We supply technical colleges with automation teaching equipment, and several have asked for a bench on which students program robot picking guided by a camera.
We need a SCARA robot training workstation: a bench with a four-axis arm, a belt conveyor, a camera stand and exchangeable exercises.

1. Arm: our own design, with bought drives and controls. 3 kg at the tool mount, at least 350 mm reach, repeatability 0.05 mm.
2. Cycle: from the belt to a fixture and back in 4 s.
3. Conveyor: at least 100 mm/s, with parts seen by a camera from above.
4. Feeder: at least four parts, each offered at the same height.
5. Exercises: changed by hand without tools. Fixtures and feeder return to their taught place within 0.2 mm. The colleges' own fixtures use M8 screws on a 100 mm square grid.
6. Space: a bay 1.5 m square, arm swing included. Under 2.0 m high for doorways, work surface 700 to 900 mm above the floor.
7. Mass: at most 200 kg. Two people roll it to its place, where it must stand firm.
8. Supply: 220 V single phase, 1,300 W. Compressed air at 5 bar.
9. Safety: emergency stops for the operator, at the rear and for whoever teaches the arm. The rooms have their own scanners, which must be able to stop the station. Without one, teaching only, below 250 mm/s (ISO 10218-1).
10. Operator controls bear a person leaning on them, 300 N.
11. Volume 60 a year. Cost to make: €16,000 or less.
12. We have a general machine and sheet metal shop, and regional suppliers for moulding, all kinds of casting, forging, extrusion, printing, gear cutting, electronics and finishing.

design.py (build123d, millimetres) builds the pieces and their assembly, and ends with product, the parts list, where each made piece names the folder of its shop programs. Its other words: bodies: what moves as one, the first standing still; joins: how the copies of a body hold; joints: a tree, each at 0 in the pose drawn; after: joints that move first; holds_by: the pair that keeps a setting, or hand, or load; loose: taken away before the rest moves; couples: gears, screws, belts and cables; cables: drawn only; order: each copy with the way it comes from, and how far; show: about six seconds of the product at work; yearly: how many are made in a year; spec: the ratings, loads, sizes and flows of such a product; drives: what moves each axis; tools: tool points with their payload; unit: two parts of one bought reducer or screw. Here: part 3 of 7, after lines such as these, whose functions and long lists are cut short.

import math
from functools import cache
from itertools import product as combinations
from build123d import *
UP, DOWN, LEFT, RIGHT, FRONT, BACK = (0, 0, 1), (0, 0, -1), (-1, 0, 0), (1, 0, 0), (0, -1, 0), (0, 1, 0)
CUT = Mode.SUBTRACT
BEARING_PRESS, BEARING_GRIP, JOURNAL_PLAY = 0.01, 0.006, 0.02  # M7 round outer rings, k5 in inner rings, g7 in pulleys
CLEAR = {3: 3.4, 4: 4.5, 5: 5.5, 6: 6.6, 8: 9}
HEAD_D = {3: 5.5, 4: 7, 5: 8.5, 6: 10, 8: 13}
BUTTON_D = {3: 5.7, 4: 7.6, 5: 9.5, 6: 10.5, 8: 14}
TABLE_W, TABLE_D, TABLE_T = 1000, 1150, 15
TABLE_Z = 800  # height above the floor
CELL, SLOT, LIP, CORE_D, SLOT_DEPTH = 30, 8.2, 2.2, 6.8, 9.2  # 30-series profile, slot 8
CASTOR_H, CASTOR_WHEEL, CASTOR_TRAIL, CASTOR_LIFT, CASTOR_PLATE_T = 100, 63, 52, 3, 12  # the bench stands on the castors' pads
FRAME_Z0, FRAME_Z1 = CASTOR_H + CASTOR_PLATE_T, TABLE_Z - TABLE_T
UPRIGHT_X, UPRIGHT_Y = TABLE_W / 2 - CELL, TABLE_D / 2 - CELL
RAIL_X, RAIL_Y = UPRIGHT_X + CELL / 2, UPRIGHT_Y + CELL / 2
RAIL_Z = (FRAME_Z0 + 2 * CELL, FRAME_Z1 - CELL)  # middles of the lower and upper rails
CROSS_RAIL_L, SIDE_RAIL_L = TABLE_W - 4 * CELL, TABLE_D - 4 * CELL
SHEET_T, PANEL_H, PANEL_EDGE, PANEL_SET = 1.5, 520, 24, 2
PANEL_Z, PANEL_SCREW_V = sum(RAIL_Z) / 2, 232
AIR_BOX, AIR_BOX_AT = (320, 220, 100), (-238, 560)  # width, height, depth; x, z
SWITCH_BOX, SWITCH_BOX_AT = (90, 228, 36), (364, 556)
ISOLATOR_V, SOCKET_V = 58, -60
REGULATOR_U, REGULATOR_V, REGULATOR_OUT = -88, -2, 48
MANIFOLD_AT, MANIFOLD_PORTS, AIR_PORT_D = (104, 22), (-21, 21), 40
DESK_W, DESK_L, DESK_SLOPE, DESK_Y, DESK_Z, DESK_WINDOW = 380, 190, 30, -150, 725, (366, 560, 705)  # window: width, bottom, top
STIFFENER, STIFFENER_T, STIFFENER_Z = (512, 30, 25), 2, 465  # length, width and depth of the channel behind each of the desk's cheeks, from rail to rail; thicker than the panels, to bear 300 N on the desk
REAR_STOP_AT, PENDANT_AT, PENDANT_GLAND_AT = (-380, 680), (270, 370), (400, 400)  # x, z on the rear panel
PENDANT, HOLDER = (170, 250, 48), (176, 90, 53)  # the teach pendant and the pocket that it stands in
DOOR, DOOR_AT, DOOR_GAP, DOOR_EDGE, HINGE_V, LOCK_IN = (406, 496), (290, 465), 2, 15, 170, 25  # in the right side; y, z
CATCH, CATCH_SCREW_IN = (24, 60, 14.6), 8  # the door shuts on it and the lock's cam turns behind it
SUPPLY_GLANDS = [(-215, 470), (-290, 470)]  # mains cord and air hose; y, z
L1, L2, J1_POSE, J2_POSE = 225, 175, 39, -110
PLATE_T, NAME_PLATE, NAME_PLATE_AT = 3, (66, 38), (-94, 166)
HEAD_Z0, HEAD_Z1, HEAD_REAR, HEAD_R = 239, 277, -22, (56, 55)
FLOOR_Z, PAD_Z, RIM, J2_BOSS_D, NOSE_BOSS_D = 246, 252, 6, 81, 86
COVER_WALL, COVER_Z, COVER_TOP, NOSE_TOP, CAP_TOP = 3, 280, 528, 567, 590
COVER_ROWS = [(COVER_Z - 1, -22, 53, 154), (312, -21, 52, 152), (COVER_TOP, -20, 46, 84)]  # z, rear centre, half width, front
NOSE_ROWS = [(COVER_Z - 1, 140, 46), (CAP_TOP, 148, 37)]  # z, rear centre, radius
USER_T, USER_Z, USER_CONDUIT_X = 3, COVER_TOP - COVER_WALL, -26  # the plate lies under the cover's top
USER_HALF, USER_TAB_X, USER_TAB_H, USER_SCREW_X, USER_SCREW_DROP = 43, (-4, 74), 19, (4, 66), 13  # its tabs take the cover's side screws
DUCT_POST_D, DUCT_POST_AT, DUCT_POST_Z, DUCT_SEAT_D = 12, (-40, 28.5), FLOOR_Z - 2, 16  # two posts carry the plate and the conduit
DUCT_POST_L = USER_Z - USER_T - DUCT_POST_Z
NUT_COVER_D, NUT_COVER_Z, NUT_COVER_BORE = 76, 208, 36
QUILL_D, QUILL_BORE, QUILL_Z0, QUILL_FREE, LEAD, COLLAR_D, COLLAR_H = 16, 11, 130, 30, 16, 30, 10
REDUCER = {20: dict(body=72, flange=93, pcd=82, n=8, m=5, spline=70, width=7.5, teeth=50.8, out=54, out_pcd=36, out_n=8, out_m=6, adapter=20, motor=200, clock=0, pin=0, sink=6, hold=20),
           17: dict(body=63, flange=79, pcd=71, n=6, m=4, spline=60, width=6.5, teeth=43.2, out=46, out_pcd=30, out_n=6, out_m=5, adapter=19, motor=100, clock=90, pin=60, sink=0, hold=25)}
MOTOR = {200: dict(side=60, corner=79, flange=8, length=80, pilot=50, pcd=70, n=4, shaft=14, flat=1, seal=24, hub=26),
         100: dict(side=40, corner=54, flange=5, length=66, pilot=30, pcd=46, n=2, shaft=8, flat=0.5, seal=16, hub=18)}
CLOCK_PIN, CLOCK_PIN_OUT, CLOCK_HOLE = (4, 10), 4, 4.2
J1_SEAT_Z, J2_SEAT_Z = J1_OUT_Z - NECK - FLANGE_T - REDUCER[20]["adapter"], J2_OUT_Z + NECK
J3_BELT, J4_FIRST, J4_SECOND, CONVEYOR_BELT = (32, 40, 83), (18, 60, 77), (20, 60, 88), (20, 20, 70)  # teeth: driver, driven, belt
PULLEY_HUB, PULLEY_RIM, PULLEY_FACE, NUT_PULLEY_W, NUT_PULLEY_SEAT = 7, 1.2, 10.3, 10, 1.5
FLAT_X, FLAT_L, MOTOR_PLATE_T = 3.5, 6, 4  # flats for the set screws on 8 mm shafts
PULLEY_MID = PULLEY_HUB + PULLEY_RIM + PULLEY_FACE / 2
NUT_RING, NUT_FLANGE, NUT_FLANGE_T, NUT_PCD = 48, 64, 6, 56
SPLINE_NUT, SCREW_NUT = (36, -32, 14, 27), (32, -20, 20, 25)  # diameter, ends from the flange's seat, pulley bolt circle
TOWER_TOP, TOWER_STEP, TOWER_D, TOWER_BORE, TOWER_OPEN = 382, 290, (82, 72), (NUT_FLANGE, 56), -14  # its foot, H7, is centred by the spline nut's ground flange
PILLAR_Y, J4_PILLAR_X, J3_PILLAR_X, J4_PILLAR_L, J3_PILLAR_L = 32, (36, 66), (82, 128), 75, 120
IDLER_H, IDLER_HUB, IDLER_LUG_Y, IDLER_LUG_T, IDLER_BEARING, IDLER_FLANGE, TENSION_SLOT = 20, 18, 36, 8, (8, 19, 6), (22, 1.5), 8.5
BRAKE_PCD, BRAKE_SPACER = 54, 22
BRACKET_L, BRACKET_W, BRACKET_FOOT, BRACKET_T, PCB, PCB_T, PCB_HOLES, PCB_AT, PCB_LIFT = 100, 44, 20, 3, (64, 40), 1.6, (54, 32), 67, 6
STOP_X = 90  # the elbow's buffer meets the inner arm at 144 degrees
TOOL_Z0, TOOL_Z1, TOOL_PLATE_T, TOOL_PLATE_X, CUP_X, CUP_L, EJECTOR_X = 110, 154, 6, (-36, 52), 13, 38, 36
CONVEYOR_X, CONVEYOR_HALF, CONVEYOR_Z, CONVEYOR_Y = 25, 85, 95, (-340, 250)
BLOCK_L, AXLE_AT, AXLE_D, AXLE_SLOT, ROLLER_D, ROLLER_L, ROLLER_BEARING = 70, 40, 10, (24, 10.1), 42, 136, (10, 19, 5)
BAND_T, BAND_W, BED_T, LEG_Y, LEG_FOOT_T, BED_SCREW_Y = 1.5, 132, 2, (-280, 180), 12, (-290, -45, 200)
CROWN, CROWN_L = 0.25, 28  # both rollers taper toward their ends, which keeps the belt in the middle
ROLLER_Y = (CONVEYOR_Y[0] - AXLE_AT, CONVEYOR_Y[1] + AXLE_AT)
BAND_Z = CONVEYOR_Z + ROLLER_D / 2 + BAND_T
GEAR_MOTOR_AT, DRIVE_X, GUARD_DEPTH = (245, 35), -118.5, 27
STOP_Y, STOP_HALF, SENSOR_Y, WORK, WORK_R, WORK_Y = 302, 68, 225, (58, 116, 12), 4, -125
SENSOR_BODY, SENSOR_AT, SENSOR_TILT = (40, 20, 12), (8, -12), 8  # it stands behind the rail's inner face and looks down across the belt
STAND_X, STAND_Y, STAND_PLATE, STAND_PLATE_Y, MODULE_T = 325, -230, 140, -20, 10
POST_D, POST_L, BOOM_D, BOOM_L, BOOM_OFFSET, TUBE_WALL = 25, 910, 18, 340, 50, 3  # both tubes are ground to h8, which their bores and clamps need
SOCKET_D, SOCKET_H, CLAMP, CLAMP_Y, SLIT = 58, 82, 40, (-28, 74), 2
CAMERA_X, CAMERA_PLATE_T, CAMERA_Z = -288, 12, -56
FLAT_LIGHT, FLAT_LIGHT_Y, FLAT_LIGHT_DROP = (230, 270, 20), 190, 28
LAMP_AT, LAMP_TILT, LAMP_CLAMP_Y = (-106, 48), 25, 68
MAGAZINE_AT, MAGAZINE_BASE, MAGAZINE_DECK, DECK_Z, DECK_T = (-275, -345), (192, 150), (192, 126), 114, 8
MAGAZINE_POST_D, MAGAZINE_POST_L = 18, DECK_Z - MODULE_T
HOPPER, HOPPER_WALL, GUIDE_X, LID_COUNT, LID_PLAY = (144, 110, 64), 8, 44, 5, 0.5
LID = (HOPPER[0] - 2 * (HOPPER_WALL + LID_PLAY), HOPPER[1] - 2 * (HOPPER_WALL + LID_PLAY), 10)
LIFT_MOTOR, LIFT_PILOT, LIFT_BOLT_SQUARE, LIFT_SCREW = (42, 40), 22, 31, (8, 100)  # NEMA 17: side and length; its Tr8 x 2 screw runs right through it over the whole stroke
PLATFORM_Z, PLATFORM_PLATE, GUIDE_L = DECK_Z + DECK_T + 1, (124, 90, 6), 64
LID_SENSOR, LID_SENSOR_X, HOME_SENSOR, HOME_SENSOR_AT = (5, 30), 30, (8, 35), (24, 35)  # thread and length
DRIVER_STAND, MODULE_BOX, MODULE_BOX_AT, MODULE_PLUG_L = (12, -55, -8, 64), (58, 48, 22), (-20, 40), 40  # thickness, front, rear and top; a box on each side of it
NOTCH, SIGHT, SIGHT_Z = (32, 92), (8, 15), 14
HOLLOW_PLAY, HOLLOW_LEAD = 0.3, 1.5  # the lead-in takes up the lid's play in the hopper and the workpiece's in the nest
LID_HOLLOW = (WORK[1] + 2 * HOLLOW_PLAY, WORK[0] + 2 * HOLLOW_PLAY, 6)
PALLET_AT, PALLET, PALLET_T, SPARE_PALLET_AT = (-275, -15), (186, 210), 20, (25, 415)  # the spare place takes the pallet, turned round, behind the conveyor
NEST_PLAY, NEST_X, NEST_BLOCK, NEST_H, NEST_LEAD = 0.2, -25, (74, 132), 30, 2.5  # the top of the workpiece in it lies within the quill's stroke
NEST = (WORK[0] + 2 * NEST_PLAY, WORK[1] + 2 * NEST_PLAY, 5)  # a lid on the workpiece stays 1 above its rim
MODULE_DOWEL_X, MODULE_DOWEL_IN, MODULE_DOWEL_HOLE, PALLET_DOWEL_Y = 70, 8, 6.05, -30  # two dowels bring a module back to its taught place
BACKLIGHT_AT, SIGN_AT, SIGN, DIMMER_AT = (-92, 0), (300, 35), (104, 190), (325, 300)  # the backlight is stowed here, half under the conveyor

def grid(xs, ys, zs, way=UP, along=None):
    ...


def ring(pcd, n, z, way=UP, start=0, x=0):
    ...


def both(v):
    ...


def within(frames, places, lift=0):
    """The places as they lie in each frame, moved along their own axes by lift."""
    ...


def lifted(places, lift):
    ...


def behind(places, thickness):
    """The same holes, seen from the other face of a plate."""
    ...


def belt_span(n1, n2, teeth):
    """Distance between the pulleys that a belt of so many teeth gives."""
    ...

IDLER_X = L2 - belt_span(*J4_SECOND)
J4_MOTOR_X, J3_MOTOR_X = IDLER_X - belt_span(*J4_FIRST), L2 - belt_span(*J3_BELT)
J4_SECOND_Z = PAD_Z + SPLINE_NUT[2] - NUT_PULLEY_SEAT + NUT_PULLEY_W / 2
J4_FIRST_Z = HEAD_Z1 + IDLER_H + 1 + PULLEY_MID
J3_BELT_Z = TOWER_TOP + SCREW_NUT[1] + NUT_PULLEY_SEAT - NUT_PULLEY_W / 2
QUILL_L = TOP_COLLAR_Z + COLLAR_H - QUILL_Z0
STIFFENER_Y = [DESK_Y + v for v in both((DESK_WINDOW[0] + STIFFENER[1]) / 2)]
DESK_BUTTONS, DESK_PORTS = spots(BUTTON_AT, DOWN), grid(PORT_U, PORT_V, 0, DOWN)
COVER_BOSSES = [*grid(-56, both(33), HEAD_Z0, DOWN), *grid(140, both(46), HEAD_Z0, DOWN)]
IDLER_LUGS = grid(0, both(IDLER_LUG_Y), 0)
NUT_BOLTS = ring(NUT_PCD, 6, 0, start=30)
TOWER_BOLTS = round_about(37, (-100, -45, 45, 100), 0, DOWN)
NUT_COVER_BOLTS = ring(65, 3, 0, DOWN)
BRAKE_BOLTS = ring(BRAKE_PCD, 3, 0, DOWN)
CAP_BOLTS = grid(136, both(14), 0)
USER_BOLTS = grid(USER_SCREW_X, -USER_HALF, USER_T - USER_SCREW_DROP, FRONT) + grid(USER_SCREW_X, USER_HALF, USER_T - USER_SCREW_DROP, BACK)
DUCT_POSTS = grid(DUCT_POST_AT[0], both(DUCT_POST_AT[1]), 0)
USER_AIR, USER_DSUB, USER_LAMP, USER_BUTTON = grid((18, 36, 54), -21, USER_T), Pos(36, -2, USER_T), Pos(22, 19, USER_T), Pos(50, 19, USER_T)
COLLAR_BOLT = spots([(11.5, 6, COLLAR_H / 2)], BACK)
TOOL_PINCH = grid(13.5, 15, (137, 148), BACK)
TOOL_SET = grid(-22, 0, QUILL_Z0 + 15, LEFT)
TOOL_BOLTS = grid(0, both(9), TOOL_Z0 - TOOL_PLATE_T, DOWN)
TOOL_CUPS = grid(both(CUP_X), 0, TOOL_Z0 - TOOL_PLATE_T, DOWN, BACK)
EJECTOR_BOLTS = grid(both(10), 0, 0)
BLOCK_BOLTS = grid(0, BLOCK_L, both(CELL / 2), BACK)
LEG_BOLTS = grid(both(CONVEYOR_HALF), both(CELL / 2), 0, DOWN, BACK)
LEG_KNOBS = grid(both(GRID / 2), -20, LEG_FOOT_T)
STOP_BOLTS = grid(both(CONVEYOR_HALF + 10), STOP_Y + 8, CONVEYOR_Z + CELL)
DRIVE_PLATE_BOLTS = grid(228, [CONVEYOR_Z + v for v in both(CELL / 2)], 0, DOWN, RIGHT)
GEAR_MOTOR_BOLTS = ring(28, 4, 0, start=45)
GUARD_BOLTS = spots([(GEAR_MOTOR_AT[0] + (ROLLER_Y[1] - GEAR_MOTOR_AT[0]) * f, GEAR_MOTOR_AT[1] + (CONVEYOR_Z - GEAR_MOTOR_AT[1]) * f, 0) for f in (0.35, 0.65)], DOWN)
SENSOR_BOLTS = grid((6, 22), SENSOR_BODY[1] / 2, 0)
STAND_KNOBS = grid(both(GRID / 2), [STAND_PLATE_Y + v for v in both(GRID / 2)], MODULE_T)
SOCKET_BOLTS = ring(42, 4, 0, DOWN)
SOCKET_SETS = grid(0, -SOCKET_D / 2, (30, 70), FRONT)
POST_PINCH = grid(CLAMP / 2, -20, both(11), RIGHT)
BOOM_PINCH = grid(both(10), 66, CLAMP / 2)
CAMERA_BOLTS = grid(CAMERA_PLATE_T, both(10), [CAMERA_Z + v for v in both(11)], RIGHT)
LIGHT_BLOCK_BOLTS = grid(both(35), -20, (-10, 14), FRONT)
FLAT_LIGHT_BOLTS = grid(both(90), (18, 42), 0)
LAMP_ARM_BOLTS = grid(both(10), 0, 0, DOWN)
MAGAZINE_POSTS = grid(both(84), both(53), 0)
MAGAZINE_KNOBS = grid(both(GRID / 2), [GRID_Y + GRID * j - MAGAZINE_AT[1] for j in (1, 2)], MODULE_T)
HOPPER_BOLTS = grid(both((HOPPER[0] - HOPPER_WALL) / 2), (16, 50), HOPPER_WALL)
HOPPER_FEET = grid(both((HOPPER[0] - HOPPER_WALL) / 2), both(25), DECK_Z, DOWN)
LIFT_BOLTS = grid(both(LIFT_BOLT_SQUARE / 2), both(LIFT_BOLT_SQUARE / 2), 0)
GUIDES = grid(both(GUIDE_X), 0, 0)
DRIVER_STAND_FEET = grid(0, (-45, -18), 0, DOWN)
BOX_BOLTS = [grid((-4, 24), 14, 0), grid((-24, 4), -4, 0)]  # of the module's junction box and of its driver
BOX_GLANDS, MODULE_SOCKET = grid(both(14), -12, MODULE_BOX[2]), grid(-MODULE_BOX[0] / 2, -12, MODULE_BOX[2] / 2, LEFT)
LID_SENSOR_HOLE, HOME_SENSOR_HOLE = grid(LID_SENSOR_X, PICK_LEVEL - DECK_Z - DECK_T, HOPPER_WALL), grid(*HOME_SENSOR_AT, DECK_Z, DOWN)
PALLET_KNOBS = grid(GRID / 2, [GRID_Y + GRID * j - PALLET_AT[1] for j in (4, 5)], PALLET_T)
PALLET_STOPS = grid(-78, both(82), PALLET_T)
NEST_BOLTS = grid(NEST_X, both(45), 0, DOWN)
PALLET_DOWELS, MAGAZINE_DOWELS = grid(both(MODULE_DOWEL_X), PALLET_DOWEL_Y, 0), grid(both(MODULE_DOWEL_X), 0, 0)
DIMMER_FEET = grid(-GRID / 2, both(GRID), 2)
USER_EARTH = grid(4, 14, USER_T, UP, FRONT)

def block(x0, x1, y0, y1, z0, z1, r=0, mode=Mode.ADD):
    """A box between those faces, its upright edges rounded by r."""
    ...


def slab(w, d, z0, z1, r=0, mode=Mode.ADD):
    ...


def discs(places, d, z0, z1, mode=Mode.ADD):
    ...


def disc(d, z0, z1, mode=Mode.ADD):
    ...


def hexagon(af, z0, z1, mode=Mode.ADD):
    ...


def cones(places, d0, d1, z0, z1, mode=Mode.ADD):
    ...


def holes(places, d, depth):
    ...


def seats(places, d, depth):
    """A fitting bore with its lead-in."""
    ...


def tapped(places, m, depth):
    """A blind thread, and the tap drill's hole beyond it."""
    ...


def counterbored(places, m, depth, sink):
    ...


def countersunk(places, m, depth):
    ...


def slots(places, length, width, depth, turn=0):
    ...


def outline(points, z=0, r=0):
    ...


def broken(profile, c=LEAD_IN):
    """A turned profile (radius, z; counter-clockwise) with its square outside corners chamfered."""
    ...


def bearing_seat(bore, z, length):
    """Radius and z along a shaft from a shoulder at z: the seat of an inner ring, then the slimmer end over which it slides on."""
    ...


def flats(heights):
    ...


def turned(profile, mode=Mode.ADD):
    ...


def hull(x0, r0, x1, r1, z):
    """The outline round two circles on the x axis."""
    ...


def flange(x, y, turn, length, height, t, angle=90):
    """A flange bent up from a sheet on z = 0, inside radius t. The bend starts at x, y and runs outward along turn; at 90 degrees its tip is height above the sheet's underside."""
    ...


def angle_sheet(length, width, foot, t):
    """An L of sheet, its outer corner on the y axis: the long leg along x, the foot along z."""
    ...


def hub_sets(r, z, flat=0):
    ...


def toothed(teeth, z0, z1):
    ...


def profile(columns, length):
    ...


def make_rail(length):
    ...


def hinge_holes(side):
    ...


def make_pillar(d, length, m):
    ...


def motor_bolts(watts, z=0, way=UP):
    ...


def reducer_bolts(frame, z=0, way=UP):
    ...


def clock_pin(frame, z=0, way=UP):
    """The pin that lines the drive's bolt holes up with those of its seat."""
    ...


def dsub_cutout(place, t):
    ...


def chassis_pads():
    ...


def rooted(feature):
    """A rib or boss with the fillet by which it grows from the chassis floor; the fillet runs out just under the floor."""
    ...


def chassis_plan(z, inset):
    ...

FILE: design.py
def chassis_room(stock):
    """The hollow of the tray, less the ribs, pads and bosses that carry the drives."""
    taper = math.tan(math.radians(2))
    with BuildPart() as room:
        loft([chassis_plan(z, RIM + (HEAD_Z1 - z) * taper) for z in (FLOOR_Z, HEAD_Z1 + stock + 1)])
        fillet(room.edges().group_by(Axis.Z)[0], 3)
        for x0, x1, y0, y1, z, more in [*((36, 140, y - 3, y + 3, PAD_Z - 1, 0) for y in both(PILLAR_Y)), *((IDLER_X - 8, IDLER_X + 8, y - 11.5, y + 11.5, HEAD_Z1, stock) for y in both(IDLER_LUG_Y + 5.5))]:
            rib = Solid.make_loft([outline([(x0 - g, y0 - g), (x1 + g, y0 - g), (x1 + g, y1 + g), (x0 - g, y1 + g)], h, 2.5 + g).outer_wire() for h in (FLOOR_Z - 1, z + more) for g in [(z - h) * taper]])
            add(rooted(rib), mode=CUT)
        for places, d, z, more in (([Location()], J2_BOSS_D, J2_SEAT_Z, stock), ([Pos(L2, 0)], NOSE_BOSS_D, PAD_Z, stock), (chassis_pads(), 11, PAD_Z, stock),
                                   (COVER_BOSSES, 14, HEAD_Z1, stock), ([Pos(STOP_X, 0)], 14, PAD_Z, 0)):
            boss = rooted(Solid.make_cone(d / 2 + taper * (z - FLOOR_Z + 1), d / 2 - taper * more, z + more - FLOOR_Z + 1, Plane.XY.offset(FLOOR_Z - 1)))
            for place in places:
                add(boss.moved(Location((place.position.X, place.position.Y, 0))), mode=CUT)
    return room.part


def chassis_blank(stock=0):
    """The cast tray, parted at its rim."""
    with BuildPart() as chassis:
        loft([chassis_plan(z, (HEAD_Z1 - z) * math.tan(math.radians(1.2))) for z in (HEAD_Z0 - stock, HEAD_Z1 + stock)])
        add(chassis_room(stock), mode=CUT)
    return chassis.part


def make_chassis():
    nose = Pos(L2, 0, 0)
    with BuildPart() as chassis:
        add(chassis_blank())
        seats(grid(0, 0, J2_SEAT_Z), REDUCER[17]["body"], J2_SEAT_Z - HEAD_Z0)
        tapped(reducer_bolts(17, J2_SEAT_Z), 4, 11)
        seats(within(Pos(0, 0, J2_SEAT_Z) * FLIP, clock_pin(17, 0, DOWN)), CLOCK_PIN[0], CLOCK_PIN[1] - CLOCK_PIN_OUT + 1)
        holes(lifted(DUCT_POSTS, PAD_Z), DUCT_SEAT_D, PAD_Z - DUCT_POST_Z)
        countersunk(behind(lifted(DUCT_POSTS, HEAD_Z0), 0), 5, DUCT_POST_Z - HEAD_Z0)
        seats(grid(L2, 0, PAD_Z), NUT_RING, PAD_Z - HEAD_Z0)
        holes(within(nose, NUT_BOLTS, PAD_Z), 4, PAD_Z - HEAD_Z0)
        counterbored(within(nose, TOWER_BOLTS, -HEAD_Z0), 4, PAD_Z - HEAD_Z0, 5)
        tapped(within(nose, NUT_COVER_BOLTS, -HEAD_Z0), 3, 8)
        tapped(chassis_pads(), 4, 9)
        tapped(within(Pos(IDLER_X, 0, HEAD_Z1), IDLER_LUGS), 4, 12)
        counterbored(COVER_BOSSES, 4, HEAD_Z1 - HEAD_Z0, 26)
        holes(grid(STOP_X, 0, HEAD_Z0, DOWN), 6, PAD_Z - HEAD_Z0)
    return chassis.part


def make_nut_ring():
    """Outer ring of a rotary nut's own angular-contact bearing; the flange's seat is z = 0. Pilot and flange are ground h6 on the bearing's axis."""
    rim = NUT_FLANGE / 2 - 0.01
    with BuildPart() as outer:
        turned(broken([(20.05, -15), (NUT_RING / 2 - 0.01, -15), (NUT_RING / 2 - 0.01, 0), (rim, 0), (rim, NUT_FLANGE_T), (20.05, NUT_FLANGE_T),
                       (20.05, 3), (18.55, 1), (20.05, -1), (20.05, -8), (18.55, -10), (20.05, -12)]))
        holes(lifted(NUT_BOLTS, NUT_FLANGE_T), CLEAR[4], NUT_FLANGE_T)
    return outer.part


def nut_body(d, low, high):
    turned(broken([(QUILL_D / 2 + 0.03, low), (d / 2, low), (d / 2, -15), (20, -15), (20, -12), (18.5, -10), (20, -8), (20, -1), (18.5, 1), (20, 3), (20, NUT_FLANGE_T),
                   (d / 2, NUT_FLANGE_T), (d / 2, high), (QUILL_D / 2 + 0.03, high)]))


def make_spline_nut():
    d, low, high, pcd = SPLINE_NUT
    with BuildPart() as nut:
        nut_body(d, low, high)
        discs(ring(QUILL_D + 0.6, 2, 0, start=90), 2.34, low + 3, high - 3)  # the rows of balls
        holes(ring(pcd, 6, high), 3, 9)
    return nut.part


def make_screw_nut():
    d, low, high, pcd = SCREW_NUT
    with BuildPart() as nut:
        nut_body(d, low, high)
        holes(ring(pcd, 6, low, DOWN), 3, 9)
    return nut.part


def make_quill():
    with BuildPart() as quill:
        turned(broken([(QUILL_BORE / 2, 0), (QUILL_D / 2, 0), (QUILL_D / 2, QUILL_L), (QUILL_BORE / 2, QUILL_L)]))  # the ball screw's helix is left out
        discs(ring(QUILL_D + 0.6, 2, 0, start=90), 2.4, 0, QUILL_L, CUT)
        block(-QUILL_D, 1 - QUILL_D / 2, -5, 5, 10, 20, 0, CUT)  # flat of the 16 h7 tool end
    return quill.part


def make_nut_pulley(teeth, nut):
    with BuildPart() as pulley:
        toothed(teeth, 0, NUT_PULLEY_W)
        seats(grid(0, 0, 0, DOWN), nut[0] + 0.02, NUT_PULLEY_SEAT)
        disc(QUILL_D + 2, 0, NUT_PULLEY_W, CUT)
        holes(ring(nut[3], 6, NUT_PULLEY_W), CLEAR[3], NUT_PULLEY_W)
    return pulley.part


def make_spline_pulley():
    return make_nut_pulley(J4_SECOND[1], SPLINE_NUT)


def make_screw_pulley():
    return make_nut_pulley(J3_BELT[1], SCREW_NUT)


def tower_profile():
    step, top = TOWER_STEP - PAD_Z, TOWER_TOP - PAD_Z
    return broken([(TOWER_BORE[0] / 2, 0), (TOWER_D[0] / 2, 0), (TOWER_D[0] / 2, step), (TOWER_D[1] / 2, step), (TOWER_D[1] / 2, top), (NUT_RING / 2, top), (NUT_RING / 2, top - 15),
                   (TOWER_BORE[1] / 2, top - 15), (TOWER_BORE[1] / 2, step - 8), (TOWER_BORE[0] / 2, step - 8)])

def tower_windows():
    return [(-10, J4_SECOND_Z - PAD_Z + 9), (J3_BELT_Z - PAD_Z - 14, J3_BELT_Z - PAD_Z + 7)]


def make_nut_housing():
    with BuildPart() as tower:
        turned(tower_profile())
        for z0, z1 in tower_windows():
            block(-50, TOWER_OPEN, -50, 50, z0, z1, 0, CUT)
        tapped(TOWER_BOLTS, 4, 10)
        tapped(lifted(NUT_BOLTS, TOWER_TOP - PAD_Z), 4, 11)
    return tower.part


def make_idler_housing():
    d, ends = IDLER_BEARING[1], grid(0, 0, 0, DOWN) + grid(0, 0, IDLER_H)
    with BuildPart() as housing:
        slab(26, 2 * IDLER_LUG_Y + 14, 0, IDLER_H, 5)
        for side in both(1):
            block(-14, 14, *sorted((side * IDLER_HUB, side * 50)), IDLER_LUG_T, IDLER_H, 0, CUT)
        holes(ends, IDLER_FLANGE[0] + 0.5, IDLER_FLANGE[1])
        seats(lifted(ends, -IDLER_FLANGE[1]), d - BEARING_PRESS, IDLER_H / 2)
        slots(lifted(IDLER_LUGS, IDLER_LUG_T), TENSION_SLOT, CLEAR[4], IDLER_LUG_T)
    return housing.part


def idler_shaft_profile():
    r, low, high = (IDLER_BEARING[0] - JOURNAL_PLAY) / 2, J4_SECOND_Z - PULLEY_MID - HEAD_Z1, J4_FIRST_Z + PULLEY_FACE / 2 - HEAD_Z1
    return broken([(0, low), (r, low), (r, -1), (5.5, -1), (5.5, 0), *bearing_seat(IDLER_BEARING[0], 0, IDLER_H), (r, high), (0, high)])


def idler_flats():
    return [z - PULLEY_MID + PULLEY_HUB / 2 - HEAD_Z1 + 0.5 for z in (J4_SECOND_Z, J4_FIRST_Z)]


def make_idler_shaft():
    with BuildPart() as shaft:
        turned(idler_shaft_profile())
        flats(idler_flats())
    return shaft.part


def motor_plate(pillars, x):
    block(pillars[0] - x - 8, pillars[1] - x + 8, -PILLAR_Y - 5.5, PILLAR_Y + 5.5, 0, MOTOR_PLATE_T, 6)
    disc(MOTOR[100]["pilot"] + 0.2, 0, MOTOR_PLATE_T, CUT)
    holes(motor_bolts(100, MOTOR_PLATE_T), 4, MOTOR_PLATE_T)
    slots(grid([p - x for p in pillars], both(PILLAR_Y), MOTOR_PLATE_T), TENSION_SLOT, CLEAR[4], MOTOR_PLATE_T)  # the plate slides to tension its belt


def make_j4_plate():
    with BuildPart() as plate:
        motor_plate(J4_PILLAR_X, J4_MOTOR_X)
    return plate.part


def make_j3_plate():
    with BuildPart() as plate:
        motor_plate(J3_PILLAR_X, J3_MOTOR_X)
        holes(BRAKE_BOLTS, 4, MOTOR_PLATE_T)
    return plate.part


def make_brake():
    with BuildPart() as brake:
        turned(broken([(6, -20), (22, -20), (22, -4), (BRAKE_PCD / 2 + 4, -4), (BRAKE_PCD / 2 + 4, 0), (11, 0), (11, -1.5), (19, -1.5), (19, -5.5), (6, -5.5)]))
        holes(lifted(BRAKE_BOLTS, 4), CLEAR[4], 4)
    return brake.part


def make_brake_disc():
    with BuildPart() as rotor:
        disc(37, -5.4, -1.6)
        slab(14.1, 14.1, -6, 0, 1, CUT)
    return rotor.part


def make_brake_hub():
    with BuildPart() as hub:
        slab(14, 14, -5, 2, 1)
        disc(8, -5, 2, CUT)
        holes(hub_sets(7, -0.5), 3, 4)
    return hub.part


def collar_profile():
    return broken([(QUILL_D / 2, 0), (COLLAR_D / 2, 0), (COLLAR_D / 2, COLLAR_H), (QUILL_D / 2, COLLAR_H)])


def make_stop_collar():
    with BuildPart() as collar:
        turned(collar_profile())
        block(0, COLLAR_D, -SLIT / 2, SLIT / 2, 0, COLLAR_H, 0, CUT)
        discs(COLLAR_BOLT, HEAD_D[3] + 1, 0, 10, CUT)
        holes(COLLAR_BOLT, CLEAR[3], 6)
        holes(COLLAR_BOLT, 3, 20)
    return collar.part


def make_nut_cover():
    r, bore, h = NUT_COVER_D / 2, NUT_COVER_BORE / 2, HEAD_Z0 - NUT_COVER_Z
    with BuildPart() as cover:
        turned([(bore, -h), (r - 3, -h), (r - 1, 2 - h), (r - 1, 9 - h), (r, 10 - h), (r, 0), (r - 3, 0), (r - 4, 3 - h), (bore, 3 - h)])  # the collar rises through it and stops on the spline nut
        with PolarLocations(r - 6, len(NUT_COVER_BOLTS)):
            with Locations((0, 0, 1 - h / 2)):
                Box(8.4, 10, h - 2)
        counterbored(lifted(NUT_COVER_BOLTS, h), 3, h, h - 6)
    return cover.part


def cover_section(z, rear, half, front):
    r = half / 8
    corner = lambda s: [(front - r, s * half, z), (front - r * (1 - 0.5 ** 0.5), s * (half - r * (1 - 0.5 ** 0.5)), z), (front, s * (half - r), z)]
    a, b = corner(-1), corner(1)[::-1]
    return Wire([Edge.make_line((rear, -half, z), a[0]), Edge.make_three_point_arc(*a), Edge.make_line(a[2], b[0]), Edge.make_three_point_arc(*b),
                 Edge.make_line(b[2], (rear, half, z)), Edge.make_three_point_arc((rear, half, z), (rear - half, 0, z), (rear, -half, z))])


def nose_section(z, inset=0):
    (z0, x0, r0), (z1, x1, r1) = NOSE_ROWS
    f = (z - z0) / (z1 - z0)
    return hull(x0 + (x1 - x0) * f, r0 + (r1 - r0) * f - inset, L2, r0 + (r1 - r0) * f - inset, z)


def cover_body(inset):
    """Motor hood, nose and the web between them; with an inset, the room inside."""
    low = HEAD_Z1 - 1 if inset else COVER_Z - 1
    rows = [(low, *COVER_ROWS[0][1:]), COVER_ROWS[1], (COVER_TOP - inset, *COVER_ROWS[2][1:])]
    hood = Solid.make_loft([cover_section(z, rear, half - inset, front - inset) for z, rear, half, front in rows], ruled=True)
    with BuildPart() as body:
        add(hood.fillet(5 - inset, hood.edges().group_by(Axis.Z)[-1]))
        loft([nose_section(low, inset), nose_section(NOSE_TOP - inset, inset)])
        web = Solid.make_box(90, 2 * (33 - inset), COVER_TOP - 6 - inset - 300, Plane((60, inset - 33, 300)))
        add(web.fillet(8 - inset, web.edges().filter_by(Axis.X).group_by(Axis.Z)[-1]))
    return body.part


def make_cover():
    with BuildPart() as cover:
        extrude(hull(HEAD_REAR, HEAD_R[0] + 0.5, L2, HEAD_R[1] + 0.5, HEAD_Z1), COVER_Z - HEAD_Z1, dir=UP)
        fillet(cover.edges().group_by(Axis.Z)[-1], 1.5)
        add(cover_body(0))
        add(cover_body(COVER_WALL), mode=CUT)
        inserts = lifted(COVER_BOSSES, HEAD_Z0 - HEAD_Z1)
        discs(inserts, 11, -14, 0)
        holes(inserts, 5, 11)
        discs(lifted(CAP_BOLTS, NOSE_TOP), 9, -9, -1)
        holes(lifted(CAP_BOLTS, NOSE_TOP), 4, 9)
        sides = within(Pos(0, 0, USER_Z - USER_T), USER_BOLTS, COVER_WALL)
        discs(sides, 9, -COVER_WALL, -1)
        discs(sides, 8, 0, 2, CUT)
        holes(sides, CLEAR[3], COVER_WALL)
        holes(lifted(DUCT_POSTS, COVER_TOP), BUTTON_D[5] + 1.5, COVER_WALL)
        block(-8, 68, -29, 29, COVER_TOP - 10, COVER_TOP, 6, CUT)  # clears all that stands on the user plate, so that the cover slides up the conduit
        holes(grid(USER_CONDUIT_X, 0, COVER_TOP), 46, 10)
        holes(grid(L2, 0, NOSE_TOP), COLLAR_D + 14, COVER_WALL)
    return cover.part


def make_nose_cap():
    with BuildPart() as cap:
        loft([nose_section(NOSE_TOP), nose_section(CAP_TOP)])
        fillet(cap.edges().group_by(Axis.Z)[-1], 8)
        room = Solid.make_loft([nose_section(z, COVER_WALL).outer_wire() for z in (NOSE_TOP - 1, CAP_TOP - COVER_WALL)])
        add(room.fillet(5, room.edges().group_by(Axis.Z)[-1]), mode=CUT)
        discs(CAP_BOLTS, 10, NOSE_TOP, CAP_TOP - 1)
        counterbored(lifted(CAP_BOLTS, CAP_TOP), 3, CAP_TOP - NOSE_TOP, CAP_TOP - NOSE_TOP - 5)
        holes(grid(L2, 0, CAP_TOP), QUILL_BORE, COVER_WALL)  # passes the two tubes and the vacuum switch's lead, but no finger
    return cap.part


def make_duct_post():
    return make_pillar(DUCT_POST_D, DUCT_POST_L, 5)


def make_user_plate():
    half, (x0, x1) = USER_HALF - 2 * USER_T, USER_TAB_X
    with BuildPart() as plate:
        extrude(Face(cover_section(0, COVER_ROWS[2][1], USER_HALF - 2, x1 + 4)), USER_T, dir=UP)
        for side in both(1):
            block(x0 - USER_T, x1 + 4, *sorted((side * half, side * USER_HALF)), 0, USER_T, 0, CUT)
            block(x0 - USER_T, x0, *sorted((side * (half - 2), side * USER_HALF)), 0, USER_T, 0, CUT)  # bend relief
            with Locations(Pos(0, 0, USER_T) * FLIP):
                flange((x0 + x1) / 2, -side * half, -side * 90, x1 - x0, USER_TAB_H, USER_T)
        holes(USER_BOLTS, 3, USER_T)
        holes(USER_EARTH + lifted(DUCT_POSTS, USER_T), CLEAR[5], USER_T)
        holes(grid(USER_CONDUIT_X, 0, USER_T), 32.5, USER_T)
        holes(USER_AIR, 8.2, USER_T)
        holes([USER_LAMP, USER_BUTTON], 12.2, USER_T)
        dsub_cutout(USER_DSUB, USER_T)
    return plate.part


# ---- Tool

def make_tool_clamp():
    with BuildPart() as clamp:
        block(-22, 19, -15, 15, TOOL_Z0, TOOL_Z1, 3)
        seats(grid(0, 0, TOOL_Z1), QUILL_D, TOOL_Z1 - QUILL_Z0)
        disc(QUILL_BORE, TOOL_Z0, QUILL_Z0, CUT)
        block(0, 19, -SLIT / 2, SLIT / 2, TOOL_Z0, TOOL_Z1, 0, CUT)
        counterbored(TOOL_PINCH, 4, 15, 8)
        holes(TOOL_PINCH, 4, 30)
        holes(TOOL_SET, 4, 16)
        tapped(lifted(TOOL_BOLTS, -TOOL_PLATE_T), 4, 9)
        holes(grid(-22, 0, TOOL_Z0 + 11, LEFT), 11, 22)  # way out for the air tubes
    return clamp.part


def make_tool_plate():
    with BuildPart() as plate:
        block(*TOOL_PLATE_X, -15, 15, TOOL_Z0 - TOOL_PLATE_T, TOOL_Z0, 4)
        holes(TOOL_BOLTS, CLEAR[4], TOOL_PLATE_T)
        holes(TOOL_CUPS, 5, TOOL_PLATE_T)
        holes(within(Pos(EJECTOR_X, 0, TOOL_Z0 - TOOL_PLATE_T), behind(EJECTOR_BOLTS, 0)), 3, TOOL_PLATE_T)
    return plate.part


def make_cup_holder():
    with BuildPart() as holder:
        disc(5, -5, 0)
        hexagon(12, 0, 22)
        disc(7, 22, CUP_L - 12)
        discs(grid(0, 0, 12, LEFT), 9, 0, 16)
        holes(grid(-16, 0, 12, LEFT), 4.1, 16)
        disc(3, 11, CUP_L, CUT)
    return holder.part


def make_suction_cup():
    with BuildPart() as cup:
        turned([(1.5, -12), (5, -12), (5, -9), (7.5, -6.5), (5, -4), (7.5, 0), (6.7, 0), (4, -4), (6.3, -6.5), (1.5, -10)])
    return cup.part


def make_ejector():
    with BuildPart() as ejector:
        slab(28, 14, 0, 20, 2)
        holes(lifted(EJECTOR_BOLTS, 20), CLEAR[3], 20)
        holes(grid(both(4), 7, 10, BACK), 4.1, 14)
        holes(grid(0, 0, 20), 5, 6)
    return ejector.part


def make_silencer():
    with BuildPart() as silencer:
        disc(5, 15, 20)
        hexagon(11, 20, 24)
        cones([Location()], 11, 8, 24, 28)  # a short one, which stays clear of a lid when the cups' bellows lie flat
    return silencer.part


# ---- Conveyor

def make_conveyor_rail():
    with BuildPart() as rail:
        add(make_rail(CONVEYOR_Y[1] - CONVEYOR_Y[0]))
        holes(grid(CELL / 2, 0, [y - CONVEYOR_Y[0] for y in BED_SCREW_Y], RIGHT), CLEAR[4], CELL)
    return rail.part


def make_conveyor_leg():
    with BuildPart() as leg:
        profile(1, CONVEYOR_Z - CELL - LEG_FOOT_T)
    return leg.part


def make_conveyor_foot():
    with BuildPart() as foot:
        slab(2 * CONVEYOR_HALF + CELL, 84, 0, LEG_FOOT_T, 4)
        counterbored(LEG_BOLTS, 6, LEG_FOOT_T, 7)
        holes(LEG_KNOBS, CLEAR[8], LEG_FOOT_T)
    return foot.part


def end_block():
    block(-CELL / 2, CELL / 2, 0, BLOCK_L, -CELL, CELL)
    counterbored(BLOCK_BOLTS, 8, BLOCK_L, 10)


def make_tension_block():
    with BuildPart() as end:
        end_block()
        slots(grid(CELL / 2, AXLE_AT, 0, RIGHT, BACK), *AXLE_SLOT, CELL)
        holes(grid(0, BLOCK_L, 0, BACK), CLEAR[4], BLOCK_L - AXLE_AT)
    return end.part


def make_bearing_block():
    _, d, width = ROLLER_BEARING
    with BuildPart() as end:
        end_block()
        holes(grid(CELL / 2, AXLE_AT, 0, RIGHT), d - 3, CELL)
        seats(grid(-CELL / 2, AXLE_AT, 0, LEFT), d - BEARING_PRESS, width)
        tapped(grid(10, STOP_Y + 8 - CONVEYOR_Y[1], CELL) + grid(10, STOP_Y + 8 - CONVEYOR_Y[1], -CELL, DOWN), 4, 8)
    return end.part


def crowned():
    end, r = ROLLER_L / 2, ROLLER_D / 2
    return [(r - CROWN, -end), (r, CROWN_L - end), (r, end - CROWN_L), (r - CROWN, end)]


def idler_roller_profile():
    _, d, width = ROLLER_BEARING
    end, seat = ROLLER_L / 2, (d - BEARING_PRESS) / 2
    return broken([(seat, -end), *crowned(), (seat, end), (seat, end - width), (8, end - width), (8, width - end), (seat, width - end)])


def make_idler_roller():
    with BuildPart() as roller:
        turned(idler_roller_profile())
    return roller.part


def axle_profile():
    end, seat, r, width = CONVEYOR_HALF + CELL / 2 - 2, ROLLER_L / 2 - ROLLER_BEARING[2], (AXLE_D - JOURNAL_PLAY) / 2, ROLLER_BEARING[2]
    return broken([(0, -end), (r, -end), *bearing_seat(AXLE_D, -seat, -width)[::-1], (6, -seat), (6, seat), *bearing_seat(AXLE_D, seat, width), (r, end), (0, end)])


def make_idler_axle():
    with BuildPart() as axle:
        turned(axle_profile())
        holes(grid(0, AXLE_D / 2, both(CONVEYOR_HALF), BACK), 4, AXLE_D)
    return axle.part


def drive_roller_profile():
    end, seat, width = ROLLER_L / 2, CONVEYOR_HALF - CELL / 2, ROLLER_BEARING[2]
    r, journal = (AXLE_D - JOURNAL_PLAY) / 2, (8 - JOURNAL_PLAY) / 2
    return broken([(0, DRIVE_X - 5), (journal, DRIVE_X - 5), (journal, -seat - 32), (r, -seat - 32), *bearing_seat(AXLE_D, -seat, -width)[::-1], (6.3, -seat), (6.3, -end),
                   *crowned(), (6.3, end), (6.3, seat), *bearing_seat(AXLE_D, seat, width), (r, seat + 8), (0, seat + 8)])


def roller_flat():
    return DRIVE_X + PULLEY_MID - PULLEY_HUB / 2


def make_drive_roller():
    with BuildPart() as roller:
        turned(drive_roller_profile())
        flats([roller_flat()])
    return roller.part


def make_conveyor_band():
    with BuildPart() as band:
        for r, mode in ((ROLLER_D / 2 + BAND_T, Mode.ADD), (ROLLER_D / 2, CUT)):
            extrude(hull(ROLLER_Y[0], r, ROLLER_Y[1], r, -BAND_W / 2), BAND_W, dir=UP, mode=mode)
    return band.part


def bed_holes():
    half = CONVEYOR_HALF - CELL / 2
    return grid(half, BED_SCREW_Y, ROLLER_D / 2, RIGHT) + grid(-half, BED_SCREW_Y, ROLLER_D / 2, LEFT)


def make_slider_bed():
    half, t = CONVEYOR_HALF - CELL / 2, BED_T
    y0, y1 = CONVEYOR_Y[0] - 10, CONVEYOR_Y[1] + 10
    with BuildPart() as bed:
        block(2 * t - half, half - 2 * t, y0, y1, 0, t)
        for side in both(1):
            flange(side * (half - 2 * t), (y0 + y1) / 2, 90 - side * 90, y1 - y0, 30, t)
        holes(bed_holes(), CLEAR[4], t)
    return bed.part


def make_end_stop():
    z = CONVEYOR_Z + CELL
    with BuildPart() as stop:
        block(-CONVEYOR_HALF - CELL / 2, CONVEYOR_HALF + CELL / 2, STOP_Y, STOP_Y + 16, z, z + 6, 2)
        block(-STOP_HALF, STOP_HALF, STOP_Y, STOP_Y + 16, BAND_Z + 1, z)  # leaves under 5 mm to the belt
        holes(lifted(STOP_BOLTS, 6), CLEAR[4], 6)
    return stop.part


def make_drive_plate():
    with BuildPart() as plate:
        block(216, 314, 14, 122, -MOTOR_PLATE_T, 0, 6)
        holes(lifted(DRIVE_PLATE_BOLTS, MOTOR_PLATE_T), CLEAR[6], MOTOR_PLATE_T)
        holes(grid(*GEAR_MOTOR_AT, 0), 22.2, MOTOR_PLATE_T)
        holes(within(Pos(*GEAR_MOTOR_AT), GEAR_MOTOR_BOLTS), 3.2, MOTOR_PLATE_T)
        holes(grid(ROLLER_Y[1], CONVEYOR_Z, 0), 18, MOTOR_PLATE_T)
        holes(lifted(GUARD_BOLTS, MOTOR_PLATE_T), 3, MOTOR_PLATE_T)
    return plate.part


def make_belt_guard():
    span, depth = belt_span(*CONVEYOR_BELT), GUARD_DEPTH
    bosses = grid((0.35 * span, 0.65 * span), 0, depth)
    with BuildPart() as guard:
        extrude(hull(0, 20.5, span, 20.5, 0), depth, dir=UP)
        fillet(guard.edges().group_by(Axis.Z)[-1], 3)
        extrude(hull(0, 18, span, 18, 0), depth - 2.5, dir=UP, mode=CUT)
        discs(bosses, 10, -depth, -1)
        holes(bosses, CLEAR[3], depth)
    return guard.part


def make_sensor_bracket():
    with BuildPart() as bracket:
        angle_sheet(30, CELL - 2, 24, BRACKET_T)
        holes(grid(BRACKET_T, 0, 15, RIGHT), CLEAR[6], BRACKET_T)
        holes(within(SENSOR_SEAT, SENSOR_BOLTS), 3, BRACKET_T)
    return bracket.part


def make_part_sensor():
    """It looks along -x."""
    length, height, t = SENSOR_BODY
    with BuildPart() as sensor:
        block(0, length, 0, height, 0, t, 1)
        holes(grid(0, 4, (3.5, 8.5), LEFT), 4, 0.6)
        holes(lifted(SENSOR_BOLTS, t), CLEAR[3], t)
    return sensor.part


def make_workpiece():
    with BuildPart() as work:
        slab(*WORK[:2], 0, WORK[2], WORK_R)
    return work.part


# ---- Camera stand

def make_stand_plate():
    half = STAND_PLATE / 2
    with BuildPart() as plate:
        block(-half, half, STAND_PLATE_Y - half, STAND_PLATE_Y + half, 0, MODULE_T, 8)
        holes(STAND_KNOBS, CLEAR[8], MODULE_T)
        countersunk(SOCKET_BOLTS, 6, MODULE_T)
    return plate.part


def socket_profile():
    return broken([(POST_D / 2 + 0.03, 0), (SOCKET_D / 2, 0), (SOCKET_D / 2, SOCKET_H), (POST_D / 2 + 0.03, SOCKET_H)], 1)


def make_post_socket():
    with BuildPart() as socket:
        turned(socket_profile())
        tapped(SOCKET_BOLTS, 6, 17)
        holes(SOCKET_SETS, 8, SOCKET_D / 2)
    return socket.part


def make_tube(d, length):
    with BuildPart() as tube:
        disc(d, 0, length)
        disc(d - 2 * TUBE_WALL, 0, length, CUT)
    return tube.part


def make_post():
    return make_tube(POST_D, POST_L)


def make_boom():
    return make_tube(BOOM_D, BOOM_L)


def make_tube_plug(d, head_d, head_h):
    """Its soft shank is 0.4 larger than the tube's bore."""
    r = d / 2 - TUBE_WALL + 0.2
    with BuildPart() as plug:
        turned(broken([(0, -12), (r, -12), (r, 0), (head_d / 2, 0), (head_d / 2, head_h), (0, head_h)], 0.8))
    return plug.part


@cache
def make_cable_tie(d):
    """Round a tube and the cables that lie along it on +x."""
    with BuildPart() as tie:
        extrude(hull(0, d / 2 + 1, d / 2 + 4, 8, 0), 3.6, dir=UP)
        extrude(hull(0, d / 2, d / 2 + 4, 7, 0), 3.6, dir=UP, mode=CUT)
        block(d / 2 + 11.5, d / 2 + 16, -3, 3, -0.7, 4.3)
    return tie.part


def post_clamp(end):
    half = CLAMP / 2
    block(-half, half, CLAMP_Y[0], end, -half, half, 2)
    seats(grid(0, 0, half), POST_D, CLAMP)
    block(-SLIT / 2, SLIT / 2, CLAMP_Y[0], 0, -half, half, 0, CUT)
    counterbored(POST_PINCH, 5, half, 6)
    holes(POST_PINCH, 5, CLAMP)


def make_cross_clamp():
    with BuildPart() as clamp:
        post_clamp(CLAMP_Y[1])
        seats(grid(CLAMP / 2, BOOM_OFFSET, 0, RIGHT), BOOM_D, CLAMP)
        block(-CLAMP / 2, CLAMP / 2, BOOM_OFFSET, CLAMP_Y[1], -SLIT / 2, SLIT / 2, 0, CUT)
        counterbored(BOOM_PINCH, 5, CLAMP / 2, 6)
        holes(BOOM_PINCH, 5, CLAMP)
    return clamp.part


def make_lamp_clamp():
    with BuildPart() as clamp:
        post_clamp(LAMP_CLAMP_Y)
        tapped(within(LAMP_FACE, LAMP_ARM_BOLTS), 5, 12)
    return clamp.part


def make_camera_plate():
    with BuildPart() as plate:
        block(0, CAMERA_PLATE_T, -15, 15, CAMERA_Z - 17, 25)
        seats(grid(CAMERA_PLATE_T, 0, 0, RIGHT), BOOM_D + 0.05, CAMERA_PLATE_T)
        holes(grid(CAMERA_PLATE_T / 2, 0, 25), 6, 25)
        holes(CAMERA_BOLTS, CLEAR[3], CAMERA_PLATE_T)
    return plate.part


def make_camera():
    with BuildPart() as camera:
        block(-29, 0, -14.5, 14.5, CAMERA_Z - 21, CAMERA_Z + 21, 2)
        block(-23, -6, -7, 7, CAMERA_Z + 21, CAMERA_Z + 42, 2)
        holes(lifted(CAMERA_BOLTS, -CAMERA_PLATE_T), 3, 5)
        holes(grid(-14.5, 0, CAMERA_Z - 21, DOWN), 25.4, 5)  # C-mount
    return camera.part


def make_lens():
    with BuildPart() as lens:
        turned(broken([(0, -38), (12, -38), (12, -42), (15.5, -42), (15.5, -28), (14.5, -28), (14.5, -24), (15.5, -24), (15.5, -6), (14, -6), (14, 0), (12.7, 0), (12.7, 4), (0, 4)]))
    return lens.part


def make_light_block():
    with BuildPart() as holder:
        block(-45, 45, -20, 0, -22, 24)
        seats(grid(0, -20, 0, FRONT), BOOM_D + 0.05, 20)
        holes(grid(0, -10, 24), 6, 24)
        counterbored(LIGHT_BLOCK_BOLTS, 4, 20, 4)
    return holder.part


def make_light_bracket():
    """The flat is the upright gusset, x across and y up; its flange lies on the light."""
    half = FLAT_LIGHT[0] / 2
    with BuildPart() as bracket:
        extrude(outline([(-half, 2 * PLATE_T), (half, 2 * PLATE_T), (half, 10), (half - 48, 54), (48 - half, 54), (-half, 10)]), PLATE_T, dir=UP)
        flange(0, 2 * PLATE_T, -90, 2 * half, 52, PLATE_T)
        holes(within(LIGHT_GUSSET.inverse(), LIGHT_BLOCK_BOLTS, -20), CLEAR[4], PLATE_T)
        holes(within(LIGHT_GUSSET.inverse() * Pos(0, 0, -FLAT_LIGHT_DROP), FLAT_LIGHT_BOLTS, PLATE_T), CLEAR[4], PLATE_T)
    return bracket.part


def make_flat_light():
    w, d, h = FLAT_LIGHT
    with BuildPart() as light:
        block(-w / 2, w / 2, 0, d, -h, 0, 4)
        block(8 - w / 2, w / 2 - 8, 8, d - 8, -h, 2 - h, 2, CUT)
        holes(grid(0, d / 2, 0), 40, h)
        holes(FLAT_LIGHT_BOLTS, 4, 9)
    return light.part


def make_diffuser():
    w, d, h = FLAT_LIGHT
    with BuildPart() as pane:
        block(8 - w / 2, w / 2 - 8, 8, d - 8, -h - 1, 2 - h, 2)
        holes(grid(0, d / 2, 0), 40, h + 1)
    return pane.part


def make_lamp_arm():
    x, y = LAMP_AT
    with BuildPart() as arm:
        extrude(outline([(19, -18), (19, 16), (-36, 16), (x + 8, y + 30), (x - 26, y + 2), (-50, -18)], -PLATE_T, 6), PLATE_T, dir=UP)
        holes(lifted(LAMP_ARM_BOLTS, PLATE_T), CLEAR[5], PLATE_T)
        holes(within(LAMP_SEAT, LAMP_ARM_BOLTS, PLATE_T), CLEAR[4], PLATE_T)
    return arm.part


def make_bar_light():
    with BuildPart() as lamp:
        block(-21, 21, -12, 14, 0, 56, 2)
        for x in (-12, -4, 4, 12):
            block(x - 2, x + 2, 8, 14, 0, 56, 0, CUT)
        holes(LAMP_ARM_BOLTS, 4, 9)
    return lamp.part


def make_light_window():
    with BuildPart() as window:
        block(-18, 18, -16, -12, 3, 53, 1)
    return window.part


# ---- Exercise modules

def make_magazine_base():
    with BuildPart() as plate:
        slab(*MAGAZINE_BASE, 0, MODULE_T, 8)
        holes(MAGAZINE_KNOBS, CLEAR[8], MODULE_T)
        countersunk(behind(MAGAZINE_POSTS, 0), 6, MODULE_T)
        countersunk(DRIVER_STAND_FEET, 5, MODULE_T)
        seats(behind(MAGAZINE_DOWELS, 0), 6, MODULE_DOWEL_IN + 1)
    return plate.part


def make_magazine_post():
    return make_pillar(MAGAZINE_POST_D, MAGAZINE_POST_L, 6)


def make_magazine_deck():
    top = DECK_Z + DECK_T
    with BuildPart() as deck:
        slab(*MAGAZINE_DECK, DECK_Z, top, 4)
        countersunk(lifted(MAGAZINE_POSTS, top), 6, DECK_T)
        countersunk(lifted(LIFT_BOLTS, top), 3, DECK_T)
        holes(HOPPER_FEET, CLEAR[4], DECK_T)
        seats(grid(0, 0, DECK_Z, DOWN), LIFT_PILOT, DECK_T)
        holes(HOME_SENSOR_HOLE, HOME_SENSOR[0], DECK_T)
        seats(behind(lifted(GUIDES, DECK_Z), 0), 10, DECK_T)
    return deck.part


def make_hopper_face():
    w, _, h = HOPPER
    with BuildPart() as wall:
        block(-w / 2, w / 2, 0, h, 0, HOPPER_WALL)
        slots(grid(0, h, HOPPER_WALL), *NOTCH[::-1], HOPPER_WALL, 90)  # finger notch
        slots(grid(both(GUIDE_X), SIGHT_Z, HOPPER_WALL), *SIGHT[::-1], HOPPER_WALL, 90)
        countersunk(HOPPER_BOLTS, 3, HOPPER_WALL)
    return wall.part


def make_hopper_back():
    with BuildPart() as wall:
        add(make_hopper_face())
        holes(LID_SENSOR_HOLE, LID_SENSOR[0], HOPPER_WALL)
    return wall.part


def make_barrel_sensor(d, length):
    """Its face is z = 0, and it looks along -z."""
    with BuildPart() as sensor:
        turned(broken([(0, 0), (d / 2, 0), (d / 2, length - 5), (d / 2 - 0.6, length - 5), (d / 2 - 0.6, length), (0, length)], 0.3))
    return sensor.part


def make_lift_motor():
    """The flange face is z = 0. The nut in its rotor drives the screw, which the guide rods keep from turning."""
    side, length = LIFT_MOTOR
    with BuildPart() as motor:
        slab(side, side, -length, 0)
        chamfer(motor.edges().filter_by(Axis.Z), 4)
        turned(broken([(0, 0), (LIFT_PILOT / 2 - 0.02, 0), (LIFT_PILOT / 2 - 0.02, 2), (0, 2)], 0.3))
        disc(LIFT_SCREW[0] + 0.1, -length, 2, CUT)
        holes(LIFT_BOLTS, 3, 5)
    return motor.part


def make_lift_screw():
    d, length = LIFT_SCREW
    with BuildPart() as screw:
        turned(broken([(0, -length), (d / 2, -length), (d / 2, 0), (0, 0)]))  # the helix is left out
        holes([Location()], 4, 12)
    return screw.part


def make_hopper_side():
    half = HOPPER[1] / 2 - HOPPER_WALL
    heights = sorted({round(p.position.Y) for p in HOPPER_BOLTS})
    with BuildPart() as wall:
        slab(HOPPER_WALL, 2 * half, 0, HOPPER[2])
        tapped(grid(0, half, heights, BACK) + grid(0, -half, heights, FRONT), 3, 10)
        tapped(grid(0, sorted({round(p.position.Y) for p in HOPPER_FEET}), 0, DOWN), 4, 10)
    return wall.part


def make_guide_rod():
    with BuildPart() as rod:
        turned(broken([(0, -GUIDE_L), (3, -GUIDE_L), (3, 0), (0, 0)], 0.2))
        holes([Location()], 3, 8)
    return rod.part


def make_lift_platform():
    w, d, t = PLATFORM_PLATE
    with BuildPart() as platform:
        slab(w, d, 0, t, 4)
        countersunk(grid(0, 0, t), 4, t)
        countersunk(lifted(GUIDES, t), 3, t)
    return platform.part


def make_lid():
    with BuildPart() as lid:
        slab(*LID[:2], 0, LID[2], 4)
        slab(*LID_HOLLOW[:2], 0, LID_HOLLOW[2], WORK_R + HOLLOW_PLAY, CUT)
        chamfer(lid.faces().sort_by(Axis.Z)[0].inner_wires()[0].edges(), HOLLOW_LEAD)
    return lid.part


def make_driver_stand():
    t, front, rear, top = DRIVER_STAND
    with BuildPart() as stand:
        block(-t / 2, t / 2, front, rear, MODULE_T, top)
        tapped(lifted(DRIVER_STAND_FEET, -MODULE_T), 5, 12)
        for seat, bolts in zip(BOX_SEATS, BOX_BOLTS):
            holes(within(seat, bolts), 3, t)
    return stand.part

def make_module_box(bolts, socket=()):
    w, h, t = MODULE_BOX
    with BuildPart() as box:
        slab(w, h, 0, t, 3)
        discs(BOX_GLANDS, 10, 0, 7)
        holes(lifted(bolts, t), CLEAR[3], t)
        for mouth in socket:
            holes([mouth], 12, 9)  # M12 x 1, IEC 61076-2-101
    return box.part


def make_module_plug():
    with BuildPart() as plug:
        turned(broken([(0, -8), (6, -8), (6, 0), (7.5, 0), (7.5, 10), (6, 10), (6, 28), (4.5, MODULE_PLUG_L), (0, MODULE_PLUG_L)]))
    return plug.part


def make_pallet():
    with BuildPart() as pallet:
        slab(*PALLET, 0, PALLET_T, 6)
        holes(PALLET_KNOBS, CLEAR[8], PALLET_T)
        holes(PALLET_STOPS, 8, PALLET_T)
        countersunk(NEST_BOLTS, 6, PALLET_T)
        seats(behind(PALLET_DOWELS, 0), 6, MODULE_DOWEL_IN + 1)
    return pallet.part


def make_nest():
    with BuildPart() as nest:
        slab(*NEST_BLOCK, 0, NEST_H, 6)
        slab(*NEST[:2], NEST_H - NEST[2], NEST_H, WORK_R + NEST_PLAY, CUT)
        chamfer(nest.faces().sort_by(Axis.Z)[-1].inner_wires()[0].edges(), NEST_LEAD)
        tapped(within(Pos(-NEST_X, 0), NEST_BOLTS), 6, 18)
    return nest.part


def make_backlight():
    with BuildPart() as light:
        turned(broken([(0, 0), (85, 0), (85, 14), (78, 14), (78, 12), (0, 12)], 0.8))
    return light.part


def make_backlight_pane():
    with BuildPart() as pane:
        disc(156, 12, 14)
    return pane.part


def make_sign_stand():
    side, length = SIGN
    with BuildPart() as sign:
        block(0, side, -length / 2, length / 2, 0, SHEET_T)
        flange(side, 0, 0, length, side + 2 * SHEET_T, SHEET_T, 120)
    return sign.part


def make_light_controller():
    with BuildPart() as box:
        block(-62, 58, -125, 125, 0, 2, 3)
        block(-35, 55, -125, 125, 2, 85, 3)
        discs(grid(10, (-90, -50, -10, 30), 85), 16, 0, 18)
        holes(DIMMER_FEET, CLEAR[8], 2)
    return box.part


# ---- Where the assemblies stand

def frame(origin, x, z):
    return Plane(origin, x_dir=x, z_dir=z).location


FLIP = Rot(180, 0, 0)
TOP = Pos(0, 0, TABLE_Z)
CORNERS = [Location((x * UPRIGHT_X, y * UPRIGHT_Y, FRAME_Z0), (0, 0, turn)) for x, y, turn in ((1, 1, 0), (-1, 1, 90), (-1, -1, 180), (1, -1, 270))]
CASTORS = [Pos(c.position.X, c.position.Y, CASTOR_H) * Rot(0, 0, 180 * (c.position.X < 0)) for c in CORNERS]
CROSS_RAILS = [frame((-CROSS_RAIL_L / 2, y, z), BACK, RIGHT) for z in RAIL_Z for y in both(RAIL_Y)]
SIDE_RAILS = [frame((x, -SIDE_RAIL_L / 2, z), LEFT, BACK) for z in RAIL_Z for x in both(RAIL_X)]
SERVICE = frame((0, PANEL_SET - TABLE_D / 2, PANEL_Z), LEFT, BACK)
REAR_Y, RIGHT_X = TABLE_D / 2 - PANEL_SET, TABLE_W / 2 + SHEET_T
BACK_PANEL = frame((0, REAR_Y, PANEL_Z), RIGHT, FRONT)
OPERATOR = Pos(RIGHT_X + SHEET_T, DESK_Y, DESK_Z) * Rot(0, DESK_SLOPE, 0) * frame((0, 0, 0), BACK, DOWN)
AIR_RECESS, SWITCH_RECESS = (frame((x, PANEL_SET + SHEET_T + box[2] - TABLE_D / 2, z), RIGHT, FRONT) for box, (x, z) in ((AIR_BOX, AIR_BOX_AT), (SWITCH_BOX, SWITCH_BOX_AT)))
REGULATOR, ISOLATOR, MAINS_SOCKET = AIR_RECESS * Pos(REGULATOR_U, REGULATOR_V, SHEET_T), SWITCH_RECESS * Pos(0, ISOLATOR_V, SHEET_T), SWITCH_RECESS * Pos(0, SOCKET_V, SHEET_T)
MANIFOLD = AIR_RECESS * Pos(*MANIFOLD_AT) * FLIP
BUTTONS, PORTS = within(OPERATOR, DESK_BUTTONS[:2]), within(OPERATOR, DESK_PORTS)
STOPS = within(OPERATOR, DESK_BUTTONS[2:]) + grid(REAR_STOP_AT[0], REAR_Y, REAR_STOP_AT[1], BACK, RIGHT)
HOLDER_SEAT = frame((PENDANT_AT[0], REAR_Y + HOLDER[2], PENDANT_AT[1]), RIGHT, FRONT)
PENDANT_SEAT = Pos(PENDANT_AT[0], REAR_Y + (HOLDER[2] - SHEET_T) / 2, PENDANT_AT[1] + SHEET_T)
CORD_GLANDS, HOSE_GLAND = grid(RIGHT_X, *SUPPLY_GLANDS[0], RIGHT) + grid(PENDANT_GLAND_AT[0], REAR_Y, PENDANT_GLAND_AT[1], BACK), grid(RIGHT_X, *SUPPLY_GLANDS[1], RIGHT)[0]
DOOR_LEAF = frame((RIGHT_X, *DOOR_AT), FRONT, LEFT)
HINGES = grid(RIGHT_X, DOOR_AT[0] + (DOOR[0] + DOOR_GAP) / 2, [DOOR_AT[1] + v for v in both(HINGE_V)], RIGHT, FRONT)
DOOR_LOCK = frame((RIGHT_X, DOOR_AT[0] - DOOR[0] / 2 + LOCK_IN, DOOR_AT[1]), FRONT, RIGHT)
DOOR_CATCH = frame((TABLE_W / 2, DOOR_AT[0] - DOOR[0] / 2 + 6 - CATCH[0] / 2, DOOR_AT[1]), BACK, RIGHT)
HINGE_HOLES = within(HINGES, hinge_holes(-1)) + within(HINGES, hinge_holes(1))
SIDES = [frame((-TABLE_W / 2, 0, PANEL_Z), FRONT, LEFT), frame((TABLE_W / 2, 0, PANEL_Z), BACK, RIGHT)]
STIFFENERS = grid(TABLE_W / 2, STIFFENER_Y, STIFFENER_Z, LEFT, UP)
